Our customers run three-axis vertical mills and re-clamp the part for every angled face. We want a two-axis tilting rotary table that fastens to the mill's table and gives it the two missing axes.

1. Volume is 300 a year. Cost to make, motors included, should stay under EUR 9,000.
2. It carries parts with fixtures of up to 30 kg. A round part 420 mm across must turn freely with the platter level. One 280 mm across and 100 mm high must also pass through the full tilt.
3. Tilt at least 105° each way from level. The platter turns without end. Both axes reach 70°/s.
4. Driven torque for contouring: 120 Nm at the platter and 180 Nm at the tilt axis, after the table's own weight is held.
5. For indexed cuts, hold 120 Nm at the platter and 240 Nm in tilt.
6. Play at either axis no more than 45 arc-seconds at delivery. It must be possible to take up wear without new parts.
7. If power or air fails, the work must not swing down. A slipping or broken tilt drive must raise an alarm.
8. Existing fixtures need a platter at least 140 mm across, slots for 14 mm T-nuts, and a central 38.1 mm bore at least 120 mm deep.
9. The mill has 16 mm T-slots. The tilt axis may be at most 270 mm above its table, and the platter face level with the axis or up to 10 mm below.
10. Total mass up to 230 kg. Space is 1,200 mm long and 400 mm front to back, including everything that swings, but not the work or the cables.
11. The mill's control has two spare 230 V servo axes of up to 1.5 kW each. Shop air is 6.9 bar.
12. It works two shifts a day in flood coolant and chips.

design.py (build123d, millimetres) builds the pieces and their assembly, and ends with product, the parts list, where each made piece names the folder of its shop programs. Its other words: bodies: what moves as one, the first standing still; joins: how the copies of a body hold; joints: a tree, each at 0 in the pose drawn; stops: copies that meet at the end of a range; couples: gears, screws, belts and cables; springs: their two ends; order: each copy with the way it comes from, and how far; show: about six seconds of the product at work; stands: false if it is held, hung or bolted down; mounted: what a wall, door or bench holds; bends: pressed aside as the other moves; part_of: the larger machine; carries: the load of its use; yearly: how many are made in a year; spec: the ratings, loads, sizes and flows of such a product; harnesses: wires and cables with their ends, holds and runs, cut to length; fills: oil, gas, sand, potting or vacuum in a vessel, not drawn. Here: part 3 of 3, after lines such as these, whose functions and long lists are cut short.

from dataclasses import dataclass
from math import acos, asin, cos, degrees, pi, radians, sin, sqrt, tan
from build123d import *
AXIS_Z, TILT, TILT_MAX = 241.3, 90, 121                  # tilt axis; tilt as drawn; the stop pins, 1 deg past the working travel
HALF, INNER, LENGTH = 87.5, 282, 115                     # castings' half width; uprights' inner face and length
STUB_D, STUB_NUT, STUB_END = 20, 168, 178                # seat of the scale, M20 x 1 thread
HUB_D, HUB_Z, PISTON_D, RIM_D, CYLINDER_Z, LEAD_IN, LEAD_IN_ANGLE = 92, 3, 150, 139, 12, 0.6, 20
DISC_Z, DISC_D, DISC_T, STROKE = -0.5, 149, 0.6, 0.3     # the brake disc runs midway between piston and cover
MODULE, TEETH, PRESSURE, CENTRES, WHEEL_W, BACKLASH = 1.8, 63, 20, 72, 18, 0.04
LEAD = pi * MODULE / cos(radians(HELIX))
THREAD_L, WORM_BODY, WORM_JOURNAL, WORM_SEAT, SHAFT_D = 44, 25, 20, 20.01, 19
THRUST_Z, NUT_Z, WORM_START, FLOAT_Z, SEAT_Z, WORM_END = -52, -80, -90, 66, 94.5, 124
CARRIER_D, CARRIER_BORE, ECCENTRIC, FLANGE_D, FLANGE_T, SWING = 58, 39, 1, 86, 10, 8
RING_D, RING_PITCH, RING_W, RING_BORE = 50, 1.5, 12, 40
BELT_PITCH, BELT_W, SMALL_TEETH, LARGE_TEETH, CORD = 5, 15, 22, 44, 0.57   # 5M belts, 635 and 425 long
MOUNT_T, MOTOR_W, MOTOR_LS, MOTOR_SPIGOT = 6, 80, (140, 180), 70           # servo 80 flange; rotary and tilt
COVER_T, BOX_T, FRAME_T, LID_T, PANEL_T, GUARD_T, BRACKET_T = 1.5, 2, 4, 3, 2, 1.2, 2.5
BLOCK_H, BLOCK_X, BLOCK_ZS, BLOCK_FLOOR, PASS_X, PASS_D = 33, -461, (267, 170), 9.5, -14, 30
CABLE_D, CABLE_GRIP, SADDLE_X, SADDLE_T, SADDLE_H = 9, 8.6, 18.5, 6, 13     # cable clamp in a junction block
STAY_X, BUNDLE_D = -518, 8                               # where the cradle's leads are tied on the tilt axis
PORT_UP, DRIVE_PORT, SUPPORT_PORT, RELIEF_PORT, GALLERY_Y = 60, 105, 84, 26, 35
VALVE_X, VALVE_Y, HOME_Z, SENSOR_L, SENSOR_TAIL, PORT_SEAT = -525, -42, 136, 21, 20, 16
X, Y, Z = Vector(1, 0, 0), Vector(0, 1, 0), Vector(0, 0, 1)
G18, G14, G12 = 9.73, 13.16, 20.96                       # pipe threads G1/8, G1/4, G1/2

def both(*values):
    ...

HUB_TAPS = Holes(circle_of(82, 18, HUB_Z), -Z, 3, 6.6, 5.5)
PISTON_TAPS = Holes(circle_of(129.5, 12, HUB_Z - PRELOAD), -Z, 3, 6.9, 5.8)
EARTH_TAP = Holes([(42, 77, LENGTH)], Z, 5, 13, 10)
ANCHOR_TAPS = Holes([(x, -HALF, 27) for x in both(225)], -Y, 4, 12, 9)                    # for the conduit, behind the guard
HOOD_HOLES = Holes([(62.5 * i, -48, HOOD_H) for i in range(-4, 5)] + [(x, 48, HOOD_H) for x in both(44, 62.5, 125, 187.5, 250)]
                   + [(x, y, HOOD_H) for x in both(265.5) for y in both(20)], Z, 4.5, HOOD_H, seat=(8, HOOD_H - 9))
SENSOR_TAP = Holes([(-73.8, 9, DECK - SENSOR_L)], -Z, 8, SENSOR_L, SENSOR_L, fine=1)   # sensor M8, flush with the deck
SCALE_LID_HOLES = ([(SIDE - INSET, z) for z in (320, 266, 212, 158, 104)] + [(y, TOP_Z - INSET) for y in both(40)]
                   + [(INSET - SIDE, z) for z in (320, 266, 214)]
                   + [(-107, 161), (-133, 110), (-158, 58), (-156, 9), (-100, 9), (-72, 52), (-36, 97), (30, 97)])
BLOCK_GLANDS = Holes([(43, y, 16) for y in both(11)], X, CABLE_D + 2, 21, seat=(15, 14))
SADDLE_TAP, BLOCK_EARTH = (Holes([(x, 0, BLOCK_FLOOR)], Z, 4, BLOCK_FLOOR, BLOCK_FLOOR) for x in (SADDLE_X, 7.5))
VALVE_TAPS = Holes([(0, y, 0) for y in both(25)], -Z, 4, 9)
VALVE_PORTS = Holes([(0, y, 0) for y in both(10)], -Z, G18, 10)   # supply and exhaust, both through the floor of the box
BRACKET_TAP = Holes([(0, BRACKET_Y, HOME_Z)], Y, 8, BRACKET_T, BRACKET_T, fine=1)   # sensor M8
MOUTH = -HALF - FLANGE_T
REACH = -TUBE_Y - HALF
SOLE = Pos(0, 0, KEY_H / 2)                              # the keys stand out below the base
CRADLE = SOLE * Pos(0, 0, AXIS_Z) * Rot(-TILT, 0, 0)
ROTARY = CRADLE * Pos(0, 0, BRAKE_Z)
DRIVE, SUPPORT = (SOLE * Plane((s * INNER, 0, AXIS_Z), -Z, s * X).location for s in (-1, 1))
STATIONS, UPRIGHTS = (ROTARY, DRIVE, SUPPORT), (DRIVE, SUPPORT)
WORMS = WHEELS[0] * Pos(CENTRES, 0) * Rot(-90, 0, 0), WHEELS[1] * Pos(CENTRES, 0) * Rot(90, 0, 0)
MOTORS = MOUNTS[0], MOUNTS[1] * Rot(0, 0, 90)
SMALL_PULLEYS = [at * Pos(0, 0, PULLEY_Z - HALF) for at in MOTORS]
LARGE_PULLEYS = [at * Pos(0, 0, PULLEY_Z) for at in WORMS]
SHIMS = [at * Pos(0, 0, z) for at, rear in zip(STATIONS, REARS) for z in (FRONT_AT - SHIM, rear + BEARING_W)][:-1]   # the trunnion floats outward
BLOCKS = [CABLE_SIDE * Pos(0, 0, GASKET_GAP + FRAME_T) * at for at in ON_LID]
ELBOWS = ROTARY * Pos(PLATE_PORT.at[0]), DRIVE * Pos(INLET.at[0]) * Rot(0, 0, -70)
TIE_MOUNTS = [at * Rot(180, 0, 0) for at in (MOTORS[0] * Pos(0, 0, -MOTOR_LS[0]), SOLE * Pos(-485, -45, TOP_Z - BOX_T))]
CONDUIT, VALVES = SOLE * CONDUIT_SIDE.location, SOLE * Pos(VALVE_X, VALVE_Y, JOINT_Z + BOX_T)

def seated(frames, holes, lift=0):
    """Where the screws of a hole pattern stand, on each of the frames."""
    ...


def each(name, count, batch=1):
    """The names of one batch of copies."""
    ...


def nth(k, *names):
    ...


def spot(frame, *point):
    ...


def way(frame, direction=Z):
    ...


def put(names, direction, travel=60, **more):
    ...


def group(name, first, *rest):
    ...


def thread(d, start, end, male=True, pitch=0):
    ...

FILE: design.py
def races(kind, k):
    return nth(k, f"{kind} bearing inner", f"{kind} bearing outer")


def behind(n):
    """Seal and shim behind spindle bearing n."""
    return nth(n, "Spindle seal") + nth(n, "Bearing shim") * (n <= len(SHIMS))


def brake_part(k, name):
    return f"Rotary {name}-1" if k == 1 else f"Tilt {name}-{k - 1}"


def bench_work(k, spindle, lid):
    """The units of station k that are built aside: 1 is the rotary axis, 2 the tilt drive, 3 the support."""
    axis = way(STATIONS[k - 1])
    wheel = [put(f"Worm wheel-{k}", -axis, 90), put(each("Wheel screw", 10, k), -axis, 90)] if k < 3 else []
    units = [group(f"spindle {k}", spindle, *wheel, put(races("Spindle", 2 * k - 1), -axis), put(races("Spindle", 2 * k), axis, 100)),
             group(f"lid {k}", lid, *[put(part, axis if k == 1 else -axis) for part in behind(2 * k - (k == 1))],
                   *[put("Hose fitting-1", axis)] * (k == 1)),
             group(f"cover {k}", brake_part(k, "brake cover"), put(brake_part(k, "brake seal"), -axis)),
             group(f"piston {k}", f"Brake piston-{k}", put(nth(k, "Outer O-ring", "Inner O-ring"), axis, 20))]
    if k < 3:
        along = way(WORMS[k - 1])
        units += [group(f"worm {k}", f"Worm-{k}", put(races("Thrust", 2 * k - 1), -along), put(races("Thrust", 2 * k), -along), put(f"Lock nut-{k}", -along)),
                  group(f"carrier {k}", f"Worm carrier-{k}", put(f"Carrier O-ring-{k}", along, 200)),
                  group(f"motor {k}", nth(1, SERVOS[k - 1], f"{SERVOS[k - 1]} shaft"), put(f"{AXES[k - 1].title()} motor plate-1", along),
                        put(each("Motor screw", 4, k), -along, 190), put(f"Feather key-{k}", way(MOTORS[k - 1], X)),
                        *[put("Tie mount-1", -along)] * (k == 1))]
    return units


def close_brake(k, cover_screws, disc_screws):
    parts = brake_part(k, "brake disc"), f"@cover {k}", cover_screws, brake_part(k, "disc"), disc_screws
    return [put(part, -way(STATIONS[k - 1])) for part in parts]


def build_station(k):
    """What goes into the casting of station k."""
    axis = way(STATIONS[k - 1])
    mouth = -axis if k == 1 else axis
    order = [put(part, mouth, 130) for part in behind(2 * k - (k > 1))]
    spindle = [put(f"@spindle {k}", mouth, 160), put(f"Chamber O-ring-{k}", mouth, 80), put(f"@lid {k}", mouth, 100),
               put(each("Brake plate screw", 4) if k == 1 else each("Bearing cap screw", 6, k - 1), mouth)]
    if k < 3:                                                    # the worm is screwed through the wheel's throat
        worm, out = WORMS[k - 1], -way(WORMS[k - 1])
        order += [put(f"@carrier {k}", out, 220), *spindle, put(f"@worm {k}", out, 230, lead=LEAD, at=worm.position), put(f"Carrier ring-{k}", out),
                  put(races("Worm", k), -out), put(f"Worm seal-{k}", -out), put(f"Feather key-{k + 2}", way(worm, X), 15),
                  put(f"Cap O-ring-{k}", out), put(f"Worm cap-{k}", out), put(each("Worm cap screw", 4, k), out), put(f"Oil plug-{k}", out)]
    else:
        order += [put("Core plug-1", -Y), put("Core plug-2", Y), put("Oil plug-4", -axis), *spindle]
    order += [put(f"@piston {k}", -axis), put(f"Brake spring-{k}", -axis), put(each("Hub screw", 18, k) + each("Piston screw", 12, k), -axis)]
    if k == 1:
        return order + [put(["Sight glass-1", "Oil plug-3"], Z)]
    return order + [*close_brake(k, each("Tilt cover screw", 12, k - 1), each("Tilt disc screw", 12, k - 1)),
                    put(f"Sight glass-{k}", way(STATIONS[k - 1], Y)), put(f"Breather plug-{k - 1}", Z)]


def fit_drive(k):
    along = way(WORMS[k - 1])
    return [put(f"@motor {k}", along, 270), put(each("Mount washer", 4, k), along), put(each("Mount screw", 4, k), along),
            put(f"Worm pulley-{k}", along, 80), put(f"{AXES[k - 1].title()} belt-1", along, 80), put(f"Motor pulley-{k}", along, 80),
            put(f"Set screw-{k}", way(SMALL_PULLEYS[k - 1], Y), 10), put(f"Set screw-{k + 2}", way(LARGE_PULLEYS[k - 1], Y), 10)]


AXES, SERVOS = ("rotary", "tilt"), ("Servomotor", "Tilt servomotor")
IRON, BLACK, STAINLESS = "#2b343c paint", "#1c1c1e paint", "stainless steel"
MADE = [("cast iron", IRON, ["Base", "Drive housing", "Support housing", "Cradle"]),
        ("aluminium A356", BLACK, ["Belt cover"]),
        ("alloy steel 42CrMo4", "steel", ["Platter", "Rotary spindle", "Tilt spindle", "Trunnion", "Tilt disc", "Tilt brake cover"]),
        ("alloy steel 42CrMo4", "blackened steel", ["Rotary disc"]),
        ("nitriding steel 31CrMoV9", "steel", ["Worm"]),
        ("bronze CuAl10", "bronze", ["Worm wheel", "Brake piston"]),
        ("ductile iron", "steel", ["Worm carrier"]),
        ("cast iron", "cast iron", ["Brake plate"]),
        ("steel C45", "blackened steel", ["Key", "Bearing cap", "Carrier ring"]),
        ("steel C45", "grey phosphated steel", ["Rotary brake cover"]),
        ("spring steel", "steel", ["Brake spring", "Rotary brake disc", "Tilt brake disc"]),
        ("aluminium 6061-T6", "aluminium", ["Worm cap", "Motor pulley", "Worm pulley", "Junction block", "Junction lid", "Conduit plate", "Conduit cap",
                                            "Notch filler", "Cable clamp"]),
        ("mild steel S235", "zinc steel", ["Rotary motor plate", "Tilt motor plate", "Sensor bracket"]),
        ("steel DC01", BLACK, ["Cradle panel", "Drive cover", "Front cover", "Rear cover", "Top cover", "Motor box hood", "Motor box tray",
                               "Motor box wall", "Belt frame", "Cable frame", "Belt lid", "Cable lid", "Scale lid", "Cable stay"]),
        ("stainless steel 304", STAINLESS, ["Scale box front", "Scale box back", "Scale box wall", "Scale frame", "Guard", "Air tube", "Cheek shim", "Foot shim"]),
        ("rubber NBR", "black rubber", ["Panel gasket", "Cover gasket", "Belt gasket", "Cable gasket", "Scale gasket", "Junction gasket"])]
STANDARD = {"ISO4762 M4x10": ["Block earth screw"], "ISO4762 M4x12": ["Rotary cover screw"],
            "ISO4762 M4x16": ["Belt cover screw", "Rotary disc screw"], "ISO4762 M4x20": ["Conduit cap screw", "Cable clamp screw"],
            "ISO4762 M4x30": ["Junction screw"], "ISO4762 M5x10": ["Box screw", "Bracket screw", "Earth screw"],
            "ISO4762 M5x16": ["Mount screw", "Scale screw"], "ISO4762 M5x20": ["Brake plate screw"], "ISO4762 M5x30": ["Worm cap screw"],
            "ISO4762 M6x12": ["Tilt disc screw"], "ISO4762 M6x16": ["Key screw", "Motor screw", "Conduit screw"],
            "ISO4762 M6x20": ["Bearing cap screw", "Wheel screw"], "ISO4762 M6x30": ["Platter screw"], "ISO4762 M8x35": ["Cheek screw"],
            "ISO4762 M10x90": ["Base screw"], "ISO7380 M3x5": ["Hub screw", "Piston screw"],
            "ISO7380 M4x10": ["Panel screw", "Cable lid screw", "Junction lid screw", "Tilt cover screw"],
            "ISO7380 M4x8": ["Front cover screw", "Rear cover screw", "Top cover screw", "Belt lid screw", "Scale lid screw", "Valve screw",
                             "Guard screw", "Anchor screw"],
            "ISO4026 M5x6": ["Set screw"], "ISO4032 M6": ["Conduit nut"], "ISO7089 M6": ["Conduit washer"],
            "ISO2338 10x30": ["Base dowel"], "ISO2338 8x16": ["Platter dowel"], "ISO7089 M5": ["Mount washer"],
            "BEARING 6013": ["Spindle bearing inner", "Spindle bearing outer"], "BEARING 6004": ["Worm bearing inner", "Worm bearing outer"],
            "ORING 120x2": ["Chamber O-ring"], "ORING 145x2.5": ["Outer O-ring"], "ORING 92x2.5": ["Inner O-ring"],
            "ORING 58x2": ["Carrier O-ring"], "ORING 55x2": ["Cap O-ring"]}
SERVO, TILT_SERVO = (f"brushless servomotor with encoder and thermal protector, 80 flange, 230 V {size}" for size in ("1000 W 4 Nm", "1250 W 6 Nm"))
ENCODER = "hollow-shaft angle encoder 5 V 1 W, bore 20"
THRUST, STUD = "angular contact ball bearing 7204 B, 20 x 47 x 14", [thread(G18, [0, REACH, 0], [0, REACH + 7, 0])]
UNITS = {  # what is bought, material, finish, grams, threads
    "Servomotor": (SERVO, "aluminium", BLACK, 2900, []),
    "Servomotor shaft": (SERVO, "steel", "steel", 170, []),
    "Tilt servomotor": (TILT_SERVO, "aluminium", BLACK, 4100, []),
    "Tilt servomotor shaft": (TILT_SERVO, "steel", "steel", 170, []),
    "Rotary scale": (ENCODER, "aluminium", "aluminium", 500, []),
    "Scale rotor": (ENCODER, "steel", "steel", 200, []),
    "Thrust bearing inner": (THRUST, "steel", "steel", 40, []),
    "Thrust bearing outer": (THRUST, "steel", "steel", 70, []),
    "Lock nut": ("self-locking bearing nut GUK, M20 x 1", "steel", "steel", 25, [thread(WORM_JOURNAL, [0, 0, 0], [0, 0, 9.6], False, 1)]),
    "Stop pin": ("hardened dowel pin DIN 6325, 12 x 20", "bearing steel 100Cr6", "steel", 17, []),
    "Cheek washer": ("spherical washer DIN 6319 C, 8.4", "steel", "blackened steel", 3, []),
    "Cheek dowel": ("hardened dowel pin with M5 puller thread ISO 8735, 8 x 45", "bearing steel 100Cr6", "steel", 16, []),
    "Bearing shim": ("shim ring DIN 988, 80 x 100 x 0.5", "steel", "steel", 11, []),
    "Core plug": ("cup plug DIN 443, 58", "steel", "zinc steel", 50, []),
    "Test plug": ("blind grommet for a 4 mm hole", "rubber NBR", "black rubber", 0.1, []),
    "Feather key": ("parallel key DIN 6885 A 6 x 6 x 20", "steel", "steel", 5, []),
    "Spindle seal": ("radial shaft lip seal 65 x 75 x 8", "rubber NBR", "black rubber", 15, []),
    "Worm seal": ("radial shaft lip seal 20 x 52 x 7", "rubber NBR", "black rubber", 18, []),
    "Rotary brake seal": ("radial shaft lip seal 70 x 78 x 5, greased", "rubber NBR", "black rubber", 8, []),
    "Tilt brake seal": ("radial shaft lip seal 105 x 120 x 7, greased", "rubber NBR", "black rubber", 30, []),
    "Rotary belt": ("timing belt 635-5M-15", "rubber CR", "black rubber", 38, []),
    "Tilt belt": ("timing belt 425-5M-15, high-torque grade", "rubber CR", "black rubber", 25, []),
    "Cable grommet": ("sealing grommet 15 for a 9 mm cable", "rubber NBR", "black rubber", 2, []),
    "Conduit grommet": ("strain-relief grommet 16 for a 6 mm cable", "rubber NBR", "black rubber", 2, []),
    "Lid grommet": ("open grommet 30, bore 26", "rubber NBR", "black rubber", 2, []),
    "Spindle grommet": ("slit grommet 30 for an 8.5 mm bundle", "rubber NBR", "black rubber", 8, []),
    "Tie mount": ("self-adhesive cable tie mount 19 x 19", "PA6", "black plastic", 1, []),
    "Conduit anchor": ("screw-on cable tie saddle 22 x 10, for M4", "PA6", "black plastic", 1, []),
    "Oil plug": ("socket pipe plug DIN 906 G1/4", "steel", "blackened steel", 8, [thread(G14, [0, 0, 0], [0, 0, -10])]),
    "Breather plug": ("socket vent plug G1/4 with a splash-proof membrane", "steel", "blackened steel", 8, [thread(G14, [0, 0, 0], [0, 0, -10])]),
    "Sight glass": ("oil sight glass G1/2 with seal", "brass", "#4a3028 plastic", 25, [thread(G12, [0, 0, 0], [0, 0, -9])]),
    "Home sensor": ("flush inductive proximity sensor M8 x 1 with M8 connector, 24 V 0.3 W", "brass", "chrome", 15, [thread(8, [0, 0, 0], [0, 0, -SENSOR_L], pitch=1)]),
    "Brake valves": ("manifold with two 3/2 solenoid valves 24 V 2 W, 10 bar", "aluminium", "aluminium", 160,
                     [thread(h.d, q, Vector(q) + Z * h.depth, False) for h in (VALVE_PORTS, VALVE_TAPS) for q in h.at]),
    "Silencer": ("flat sintered exhaust silencer G1/8", "brass", "brass", 7, [thread(G18, [0, 0, 0], [0, 0, -6])]),
    "Air inlet": ("hose fitting G1/8 for 8 mm hose", "brass", "brass", 35, [thread(G18, [0, 0, 0], [0, 0, -7])]),
    "Hose fitting": ("swivel push-in elbow M5 for 4 mm hose", "brass", "chrome", 4, [thread(5, [0, 0, 0], [0, 0, -4])]),
    "Tube elbow": ("swivel compression elbow G1/8 for 6 mm tube", "brass", "chrome", 40, STUD),
    "Exhaust valve": ("quick-exhaust valve with silencer, swivel G1/8, compression inlet 6 mm", "zinc", "zinc steel", 140, STUD),
    "Relief valve": ("relief valve 9 bar with silencer, swivel G1/8", "brass", "chrome", 60, STUD)}

pieces = {name: {"folder": name.lower().replace(" ", "_"), "material": material, "finish": finish} for material, finish, names in MADE for name in names}
pieces |= {name: {"bought": size} for size, names in STANDARD.items() for name in names}
pieces |= {name: dict(zip(("bought", "material", "finish", "grams", "threads"), unit)) for name, unit in UNITS.items()}
for name in ("Brake spring", "Rotary brake disc", "Tilt brake disc"):
    pieces[name]["flexible"] = True
pieces["Worm carrier"]["threads"] = [thread(RING_D, [0, ECCENTRIC, MOUTH + 1.5], [0, ECCENTRIC, NUT_Z - 3], False, RING_PITCH)]
pieces["Worm"]["threads"] = [thread(WORM_JOURNAL, [0, 0, WORM_START], [0, 0, NUT_Z], pitch=1)]
pieces["Trunnion"]["threads"] = [thread(STUB_D, [0, 0, STUB_NUT - 1], [0, 0, STUB_END], pitch=1)]
pieces["Carrier ring"]["threads"] = [thread(RING_D, [0, 0, 0], [0, 0, RING_W], pitch=RING_PITCH)]
for name in STANDARD["ISO7380 M4x8"] + STANDARD["ISO7380 M4x10"] + ["Conduit screw", "Platter screw", "Cheek screw"]:
    pieces[name]["finish"] = "zinc steel"

SPINDLES = ["Rotary spindle-1", "Tilt spindle-1", "Trunnion-1"]
SEATS = ["Brake plate-1", "Cradle-1", "Drive housing-1", "Bearing cap-1", "Support housing-1", "Bearing cap-2"]
BRAKES = [("rotary brake", "cradle"), ("drive brake", "frame"), ("support brake", "frame")]
bodies = {
    "frame": ["Base-1"],
    "cradle": nth(1, "Cradle", "Tilt spindle", "Trunnion", "Scale rotor", "Spindle grommet", "Brake plate", "Chamber O-ring", "Brake spring",
                  "Worm carrier", "Carrier ring", "Cap O-ring", "Worm cap", "Worm bearing outer", "Worm seal", "Oil plug", "Sight glass",
                  "Servomotor", "Rotary motor plate", "Rotary belt", "Cover gasket", "Belt cover", "Home sensor", "Hose fitting", "Tie mount",
                  "Notch filler", "Carrier O-ring", "Rotary brake cover", "Rotary brake seal")
    + ["Worm wheel-2", "Oil plug-3", "Lock nut-3"] + each("Wheel screw", 10, 2) + each("Spindle bearing inner", 6)[2:]
    + [copy for name, count in {"Tilt disc": 2, "Tilt disc screw": 24, "Cheek screw": 10, "Cheek dowel": 4, "Spindle bearing outer": 2,
                                "Spindle seal": 2, "Brake plate screw": 4, "Hub screw": 18, "Thrust bearing outer": 2, "Tilt brake disc": 2,
                                "Worm cap screw": 4, "Motor screw": 4, "Mount screw": 4, "Belt cover screw": len(HOOD_HOLES.at), "Panel gasket": 2,
                                "Cradle panel": 2, "Panel screw": 26, "Test plug": 2, "Mount washer": 4, "Bearing shim": 2,
                                "Cheek shim": 2, "Cheek washer": 10, "Stop pin": 2, "Rotary cover screw": 8}.items() for copy in each(name, count)],
    "platter": nth(1, "Platter", "Rotary spindle", "Rotary disc", "Worm wheel", "Rotary brake disc", "Platter dowel") + each("Platter screw", 6)
    + each("Wheel screw", 10) + each("Rotary disc screw", 16) + each("Spindle bearing inner", 2)}
# Screws, carrier rings and stop pins go in with locking compound; pipe threads, sensors, brake plate and covers, cheek shims, both boxes
# and the blocks on them are bedded in sealant. Neither is drawn or listed as a join, and grommets are plain rings
joins = ([[f"Spindle bearing inner-{i + 1}", SPINDLES[i // 2], "press"] for i in range(6)]
         + [[f"Worm wheel-{k}", SPINDLES[k - 1], "press"] for k in (1, 2)]
         + [[f"Spindle seal-{k}", seat, "press"] for k, seat in enumerate(SEATS, 1)]
         + [[brake_part(k, "brake seal"), brake_part(k, "brake cover"), "press"] for k in (1, 2, 3)]
         + [[plug, "Support housing-1", "press"] for plug in each("Core plug", 2)] + [[*nth(k, "Test plug", "Cradle panel"), "press"] for k in (1, 2)]
         + [[pin, "Base-1", "press"] for pin in each("Base dowel", 2)] + [[pin, "Cradle-1", "press"] for pin in each("Cheek dowel", 4) + each("Stop pin", 2)]
         + [[grommet, f"Junction block-{k}", "press"] for k in (1, 2) for grommet in each("Cable grommet", 2, k)]
         + [[grommet, "Cable lid-1", "press"] for grommet in each("Lid grommet", 2)]
         + [["Worm seal-1", "Cradle-1", "press"], ["Worm seal-2", "Drive housing-1", "press"], ["Spindle grommet-1", "Tilt disc-1", "press"],
            ["Conduit grommet-1", "Conduit cap-1", "press"], ["Tie mount-1", "Servomotor-1", "glue"], ["Tie mount-2", "Motor box hood-1", "glue"],
            ["Notch filler-1", "Cradle-1", "glue"],   # bedded in sealant, and kept down by the panel
            ["Tube elbow-1", "Air tube-1", "crimp"], ["Exhaust valve-1", "Air tube-1", "crimp"]]   # compression nuts on swaged ferrules, which can be undone
         + [[*nth(1, a, b), "weld"] for a, others in {  # TIG seams
             "Motor box hood": ["Motor box tray", "Motor box wall", "Belt frame", "Cable frame", "Cable stay"],
             "Motor box tray": ["Motor box wall", "Belt frame", "Cable frame"], "Motor box wall": ["Cable frame"],
             "Scale box front": ["Scale box back", "Scale box wall", "Scale frame"], "Scale box back": ["Scale box wall", "Scale frame"]}.items() for b in others])
# The worm carriers (8 deg each way) and motor plates (2 mm each way) are set once and screwed tight; they have no joints
joints = [{"name": "tilt", "type": "hinge", "on": "frame", "moves": "cradle", "at": CRADLE.position, "axis": X, "range": [TILT - TILT_MAX, TILT + TILT_MAX]},
          {"name": "rotary", "type": "hinge", "on": "cradle", "moves": "platter", "at": ROTARY.position, "axis": way(ROTARY)}]
stops = [{"joint": "tilt", "at": TILT + end, "between": ["Stop pin-1", "Tilt brake cover-1"]} for end in both(TILT_MAX)]
couples, springs, bends = [], [], []
for k, (axis, on) in enumerate(zip(AXES, ("cradle", "frame")), 1):
    bodies[f"{axis} worm"] = (nth(k, "Worm", "Worm pulley", "Lock nut", "Worm bearing inner") + each("Thrust bearing inner", 2, k)
                              + nth(k + 2, "Feather key", "Set screw"))
    bodies[f"{axis} motor"] = [f"{SERVOS[k - 1]} shaft-1"] + nth(k, "Motor pulley", "Feather key", "Set screw")
    joins += [[race, f"Worm-{k}", "press"] for race in each("Thrust bearing inner", 2, k) + nth(k, "Worm bearing inner")]
    joints += [{"name": f"{axis} {part}", "type": "hinge", "on": on, "moves": f"{axis} {part}", "at": at.position, "axis": way(at)}
               for part, at in (("worm", WORMS[k - 1]), ("motor", MOTORS[k - 1]))]
    couples += [{"follows": f"{axis} worm", "drive": f"{axis} motor", "ratio": SMALL_TEETH / LARGE_TEETH,
                 "between": nth(k, "Worm pulley", "Motor pulley"), "belt": f"{axis.title()} belt-1"},
                {"follows": axis, "drive": f"{axis} worm", "ratio": -1 / TEETH, "between": nth(k, "Worm wheel", "Worm")}]
RATIO = TEETH * LARGE_TEETH / SMALL_TEETH
joints[-1]["range"] = [-RATIO * (TILT + TILT_MAX), RATIO * (TILT_MAX - TILT)]
# Air drives the pistons, both tilt brakes from one valve. Each spring is screwed to hub and piston, and sits dished
# by PRELOAD; it is drawn flat, that far into its piston
for k, ((brake, on), at) in enumerate(zip(BRAKES, STATIONS), 1):
    disc = brake_part(k, "brake disc")
    bends.append([disc, f"Brake piston-{k}"])
    bodies[brake] = nth(k, "Brake piston", "Outer O-ring", "Inner O-ring") + each("Piston screw", 12, k)
    joints.append({"name": brake, "type": "slide", "on": on, "moves": brake, "at": at.position, "axis": -way(at), "range": [0, STROKE]})
    stops += [{"joint": brake, "at": end, "between": [f"Brake piston-{k}", other]} for end, other in ((0, SEATS[2 * k - 2]), (STROKE, disc))]
    springs.append({"copy": f"Brake spring-{k}", "from": [on, spot(at, HUB_TAPS.at[0])], "to": [brake, spot(at, PISTON_TAPS.at[0])]})

order = [
    *bench_work(1, "Rotary spindle-1", "Brake plate-1"), *bench_work(2, "Tilt spindle-1", "Bearing cap-1"), *bench_work(3, "Trunnion-1", "Bearing cap-2"),
    group("rotary unit", "Cradle-1", put("Home sensor-1", -Y, 120), *build_station(1), put("Platter dowel-1", Y), put("Platter-1", Y, 100),
          put(each("Platter screw", 6), Y), *fit_drive(1), put("Cover gasket-1", -Z), put("Belt cover-1", -Z),
          put(each("Belt cover screw", len(HOOD_HOLES.at)), -Z), put("Stop pin-1", -X), put("Stop pin-2", X)),
    group("drive unit", "Drive housing-1", *build_station(2), put("Spindle grommet-1", X)),
    group("support unit", "Support housing-1", *build_station(3)),
    group("motor box", "Motor box tray-1", put("Motor box wall-1", Z), put("Motor box hood-1", Z), put("Cable stay-1", X),
          put("Belt frame-1", Y), put("Cable frame-1", -Y), put("Tie mount-2", -Z)),
    group("scale box", "Scale box wall-1", put("Scale box back-1", X), put("Scale box front-1", X, 120), put("Scale frame-1", X)),
    {"put": ["Base-1"]}, put(each("Base dowel", 2), Z), put("@drive unit", Z), put("Foot shim-1", Z), put("@support unit", Z),
    put(each("Base screw", 8), -Z, 150), put(each("Key", 2), -Z), put(each("Key screw", 2), -Z), put("@rotary unit", Z, 300), put(each("Cheek shim", 2), Z, 200),
    *[put(each(name, count, k), side) for k, side in ((1, X), (2, -X)) for name, count in (("Cheek dowel", 2), ("Cheek washer", 5), ("Cheek screw", 5))],
    {"put": ["@motor box"], "path": [-35 * X, 300 * Y]}, {"put": each("Box screw", 4), "path": [-45 * X, -15 * Z, -300 * Y]},
    {"put": ["Hose fitting-2"], "path": [-30 * X, -300 * Y]},
    put("Sensor bracket-1", -X, 30), put(each("Bracket screw", 2) + ["Earth screw-1"], -X, 20), put("Home sensor-2", -Y, 100),
    {"put": ["Brake valves-1"], "path": [20 * Z, -130 * Y]}, put(each("Valve screw", 2) + ["Air inlet-1", "Silencer-1"], -Z, 20), *fit_drive(2),
    put("Cable gasket-1", -Y), put("Cable lid-1", -Y), put(each("Cable lid screw", 10), -Y), put(each("Junction block", 2), -Y),
    put(each("Junction screw", 8), -Y), put(each("Lid grommet", 2), -Y), put(each("Cable grommet", 4), way(BLOCKS[0], X), 20),
    put(each("Block earth screw", 2), -Y), put(each("Cable clamp", 2), -Y), put(each("Cable clamp screw", 2), -Y),
    put("@scale box", X, 100), {"put": each("Box screw", 4, 2), "path": [30 * X, -15 * Z, 100 * X]},
    put(["Rotary scale-1", "Scale rotor-1"], X, 110), put("Lock nut-3", X), put(each("Scale screw", 4), X, 110),

    put("Conduit plate-1", -Y), put(each("Conduit washer", 4), -Y), put(each("Conduit screw", 4), -Y), put(each("Conduit nut", 4), Y, 15),
    put("Conduit cap-1", -Y), put("Conduit grommet-1", -Z, 20), put(each("Conduit cap screw", 2), -Y),
    put(["Drive cover-1", "Front cover-1"], -Y), put(each("Front cover screw", 10), -Y), put("Rear cover-1", Y), put(each("Rear cover screw", 8), Y),
    put(each("Top cover", 2), Z), put(each("Top cover screw", 8), Z), put(nth(1, "Tube elbow", "Exhaust valve", "Relief valve"), -Y),
    put(each("Conduit anchor", 2), -Y), put(each("Anchor screw", 2), -Y),
    {"put": ["Air tube-1"], "path": [-14 * Z, -120 * Y]}, put("Guard-1", -Y), put(each("Guard screw", 3), -Y),
    put("Notch filler-1", -Y), *close_brake(1, each("Rotary cover screw", 8), each("Rotary disc screw", 16)),
    put(each("Panel gasket", 2), -Y), put(each("Cradle panel", 2), -Y), put(each("Panel screw", 26) + each("Test plug", 2), -Y),
    put(each("Junction gasket", 2), -Y), put(each("Junction lid", 2), -Y), put(each("Junction lid screw", 4), -Y),
    put("Belt gasket-1", Y), put("Belt lid-1", Y), put(each("Belt lid screw", 10), Y),
    put("Scale gasket-1", X), put("Scale lid-1", X), put(each("Scale lid screw", len(SCALE_LID_HOLES)), X)]


def plug(on, by, frame, at, out, **more):
    return {"on": on, "by": by, "at": spot(frame, at), "out": way(frame, out), **more}


def tail(at, *out):
    """A cable goes on to its plug at the mill's control, which has the fuses and the torque limit; the hose to shop air. Cut short"""
    return {"by": "open", "at": at, "out": Vector(out).normalized()}


def cores(nets):
    return [[net, str(i), str(i), colour, amps] for i, (net, _, colour, amps) in enumerate(nets, 1)]


def axis_harness(k, *outside):
    """Power and feedback cable of an axis: sealed, clamped, earthed and stripped in its junction block. The encoder's two pairs keep
    their own screen up to the motor, and the phases are twisted. The cores are threaded, then get their housings."""
    block, motor, rear, late = BLOCKS[k - 1], MOTORS[k - 1], 15 - MOTOR_LS[k - 1], {"fitted_in_place": True}
    sensor = (seated([CRADLE], SENSOR_TAP) + seated([DRIVE], BRACKET_TAP))[k - 1]
    ends = {"motor": plug(f"{SERVOS[k - 1]}-1", "Mini-Fit 2x2", motor, (25, 16, rear), X, row=way(motor), **late),
            "encoder": plug(f"{SERVOS[k - 1]}-1", "Micro-Fit 2x2", motor, (25, -16, rear), X, row=way(motor), **late),
            "home": plug(f"Home sensor-{k}", "M8 3", sensor, (0, 0, SENSOR_TAIL), Z, **late),
            "valve": plug("Brake valves-1", "JST XH 2", VALVES, (6, both(12)[k - 1], 36), Z, row=Y, keyed="by colour", **late),
            "block": plug(f"Block earth screw-{k}", "ring M4", block, BLOCK_EARTH.at[0], -X, row=way(block))}
    holds = {"lid": {"at": spot(block, PASS_X - 3, 4, -7), "along": way(block, Vector(-0.5, -0.2, -1).normalized())}}
    runs = [["block", 28, "lid"], ["signal_strip", 38.5, "lid"], {"via": ["power_strip", 42, "lid"], "cover": "twisted"}]
    wires, cables = [], [{"kind": "4x0.14 screened robot cable", "d": 3.8, "from": "signal_strip", "to": "encoder", "cores": cores(SERIAL)}]
    for (name, (size, nets)), (x, y, z), (far, *drape), grommet in zip(CORES.items(), BLOCK_GLANDS.at, outside, each("Cable grommet", 2, k)):
        inward = -way(block, X)
        ends |= {name: far, f"{name}_strip": {"by": "strip", "at": spot(block, SADDLE_X - 9.5, y, z), "along": inward}}
        holds |= {f"{name}_seal": {"by": grommet, "at": spot(block, x - 7, y, z), "along": inward},
                  f"{name}_clamp": {"by": f"Cable clamp-{k}", "at": spot(block, SADDLE_X, y, z), "along": inward, "after": f"Cable clamp-{k}"}}
        runs.append([name, *drape, f"{name}_seal", x - 7 - SADDLE_X, f"{name}_clamp", 9.5, f"{name}_strip"])
        cables.append({"kind": f"{len(nets)}x{size} screened cable", "d": CABLE_D, "from": name, "to": f"{name}_strip", "cores": cores(nets)})
        wires += [[net, f"{name}_strip.{i}", to, f"{size} mm2 PTFE {colour}", amps] for i, (net, to, colour, amps) in enumerate(nets, 1) if "encoder" not in to]
    return {"name": f"{AXES[k - 1].title()} axis", "after": "Block earth screw-2", "ends": ends, "holds": holds, "runs": runs, "wires": wires, "cables": cables}


def hose(name, d, start, stop, *via, **more):
    return {"name": name, "ends": {"a": start, "b": stop}, "runs": [["a", *via, "b"]], "cables": [{"kind": "black PU hose", "d": d, "from": "a", "to": "b"}], **more}


SERIAL = [("+5V", "encoder.1", "red", 0.2), ("0V", "encoder.2", "black", 0.2), ("DATA+", "encoder.3", "green", 0.02), ("DATA-", "encoder.4", "yellow", 0.02)]
CORES = {"power": (0.75, [("U", "motor.1", "brown", 5.5), ("V", "motor.2", "black", 5.5), ("W", "motor.3", "grey", 5.5), ("PE", "block.1", "green-yellow", 0)]),
         "signal": (0.14, SERIAL + [("+24V", "home.1", "brown", 0.02), ("HOME", "home.4", "white", 0.01), ("GND", "home.3", "blue", 0.02),
                                    ("BRAKE+", "valve.1", "orange", 0.1), ("BRAKE-", "valve.2", "violet", 0.1)])}
EARTH_WIRE = "0.75 mm2 PTFE green-yellow"
rotary = axis_harness(1, (tail((-570, -190, 55), 1, 0.1, 0.8), 275, (-440, -178, 155)), (tail((-570, -190, 41), 1, 0.1, 0.7), 315, (-418, -176, 160)))
rotary["ends"] |= {"air": plug("Brake valves-1", "fitting", VALVES, (-6, -12, 36), Z), "brake": plug("Hose fitting-1", "fitting", ELBOWS[0], (-16, 0, 10), -X)}
rotary["holds"] |= {"stay": {"tie": "Cable stay-1", "at": spot(CRADLE, STAY_X, 0, 0), "along": X},
                    "spindle": {"by": "Spindle grommet-1", "at": spot(DRIVE, 0, 0, -3), "along": X},
                    "bay": {"at": spot(CRADLE, -246, -4, -62), "along": way(CRADLE, Vector(0, -0.5, -1).normalized())},
                    "strap": {"tie": "Tie mount-1", "at": spot(TIE_MOUNTS[0], 0, 0, 7.2), "along": X},
                    "notch": {"at": spot(CRADLE, -114, -46, -100), "along": way(CRADLE, Vector(0.5, 1, -0.3).normalized())}}
# From stay to spindle the sleeved bundle lies free on the tilt axis. It is tied with the platter level, and so twists 121 deg each way
rotary["runs"] += [["lid", 170, "stay"], ["valve", 160, "lid"], ["air", 125, "stay"], {"via": ["stay", 242, "spindle"], "cover": "braid"},
                   ["spindle", 85, "bay"], ["bay", 70, "motor"], ["bay", 90, "encoder"],
                   ["bay", 115, "strap", 53, "notch"], ["notch", 85, "home"], ["notch", 54, "brake"]]
rotary["cables"].append({"kind": "black PU hose", "d": 4, "from": "air", "to": "brake"})
rotary["wires"].append(["PE", "block.1", "motor.4", EARTH_WIRE])
tilt = axis_harness(2, (tail((-585, -175, 29), 1, 0.15, 0.4), 242, (-450, -150, 80)), (tail((-585, -175, 15), 1, 0.15, 0.4), 270, (-430, -150, 72)))
tilt["ends"]["earth"] = plug("Earth screw-1", "ring M5", DRIVE * Pos(0, 0, BOX_T), EARTH_TAP.at[0], Vector(-1, 1).normalized(), row=-X)
tilt["runs"] += [["lid", 145, "valve"], ["lid", 75, "motor"], ["lid", 170, (-482, -106, 240), (-488, -62, 250), "encoder"], ["lid", 90, "home"], ["lid", 95, "earth"]]
tilt["wires"] += [["PE", "block.1", "earth.1", EARTH_WIRE], ["PE", "earth.1", "motor.4", EARTH_WIRE]]
scale_lead = {
    "name": "Scale", "after": "Air tube-1",
    "ends": {"control": tail((-630, -130, 15), 1, 0.2, 0.1), "strip": {"by": "strip", "at": spot(CONDUIT, 0, -6, 17), "along": Z},
             "encoder": plug("Rotary scale-1", "M8 4", SUPPORT, (0, -41, 150), -Y, fitted_in_place=True)},
    "holds": {**{side: {"tie": on, "at": spot(SOLE, x, -HALF - 13.3, ANCHOR_TAPS.at[0][2]), "along": X}   # the base takes the drag; the middle tie steadies the tube
                 for side, on, x in (("left", "Conduit anchor-1", -232), ("middle", "Air tube-1", 0), ("right", "Conduit anchor-2", 232))},
              "cap": {"by": "Conduit cap-1", "at": spot(CONDUIT, 0, -29, 17), "along": Z}},
    "runs": [{"via": ["control", 408, "left", 232, "middle", 232, "right", 362, (335, -112, 93), (397, -134, 153), (432, -118, 187), "cap"], "cover": "conduit 12"},
             ["cap", 23, "strip"], {"via": ["strip", 110, spot(CONDUIT, 0, 12, -2), "encoder"], "cover": "twisted"}],
    "cables": [{"kind": "4x0.14 screened cable", "d": 6, "from": "control", "to": "strip", "cores": cores(SERIAL)}],
    "wires": [[net, f"strip.{i}", to, f"0.14 mm2 PTFE {colour}", amps] for i, (net, to, colour, amps) in enumerate(SERIAL, 1)]}
harnesses = [rotary, tilt, scale_lead,
             hose("Tilt brake hose", 4, plug("Brake valves-1", "fitting", VALVES, (-6, 12, 36), Z),
                  plug("Hose fitting-2", "fitting", ELBOWS[1], (-16, 0, 10), -X), 205, "roof", 110, after="Tilt belt-1",
                  holds={"roof": {"tie": "Tie mount-2", "at": spot(TIE_MOUNTS[1], 0, 0, 6.5), "along": X}}),
             hose("Air supply", 8, plug("Air inlet-1", "fitting", seated([VALVES], VALVE_PORTS)[0], (0, 0, 42), Z), tail((-660, -115, 20), 1, 0.4, 0.1), 195)]

product = {
    "name": "Two-axis trunnion table, 160 mm platter", "yearly": 300,
    "pieces": pieces, "bodies": bodies, "joins": joins, "joints": joints, "stops": stops, "couples": couples, "springs": springs, "bends": bends,
    "order": order, "harnesses": harnesses,
    "stands": False, "mounted": ["Base-1"], "part_of": "vertical machining centre",   # keyed and bolted to its table
    "spec": {"size": [1056, 321, 364], "grams": 202000, "volts": 230, "watts": 2250,
             "mates": [["Platter-1", "T-slot 14"], ["Rotary motor plate-1", "servo 80 input"], ["Tilt motor plate-1", "servo 80 input"],
                       ["Motor pulley-1", "keyed hub 19"], ["Worm pulley-1", "keyed hub 19"], ["Worm-1", "keyed shaft 19"],
                       ["Support housing-1", "G1/8 port"], ["Cradle-1", "G1/4 port"]],
             "work": [{"drive": "tilt motor", "by": "motor", "out": "tilt", "travel": 2 * TILT_MAX, "newtons": 203000, "rated": 6000},
                      {"drive": "rotary motor", "by": "motor", "out": "rotary", "newtons": 136000, "rated": 4000}],
             "loads": [{"joint": "tilt", "newton_metres": 203}, {"joint": "rotary", "newton_metres": 136}, {"in": "Air tube-1", "bar": 8.3}],
             "flows": [{"of": "air", "bar": 6.9, "in": spot(ELBOWS[1], 0, 0, -7), "out": spot(SUPPORT, -PORT_UP, -GALLERY_Y, CYLINDER_Z + 3), "bore": 3},
                       {"of": "air", "bar": 6.9, "in": spot(ELBOWS[0], -14, 0, 10), "out": spot(ROTARY, 65, 0, CYLINDER_Z - 0.25)}]},
    # Filled to the middle of the sight glass. Each casting holds its oil together with its caps, plugs and seals
    "fills": [{"in": part, "of": "gear oil", "litres": litres} for part, litres in (("Cradle-1", 0.1), ("Drive housing-1", 0.26), ("Support housing-1", 0.55))],
    "carries": [{"on": ["Platter-1"], "newtons": 360}],
    "show": [{"move": {"tilt motor": -RATIO * TILT}, "seconds": 1.3}, {"move": {"rotary motor": RATIO * 120}, "seconds": 1.5},
             {"move": {"tilt motor": -RATIO * (TILT + 60), "rotary motor": RATIO * 180}, "seconds": 1},
             {"move": {name: STROKE for name, *_ in BRAKES}, "seconds": 0.3}, {"move": {name: 0 for name, *_ in BRAKES}, "seconds": 0.3},
             {"move": {"tilt motor": 0, "rotary motor": RATIO * 360}, "seconds": 2.3}],
}
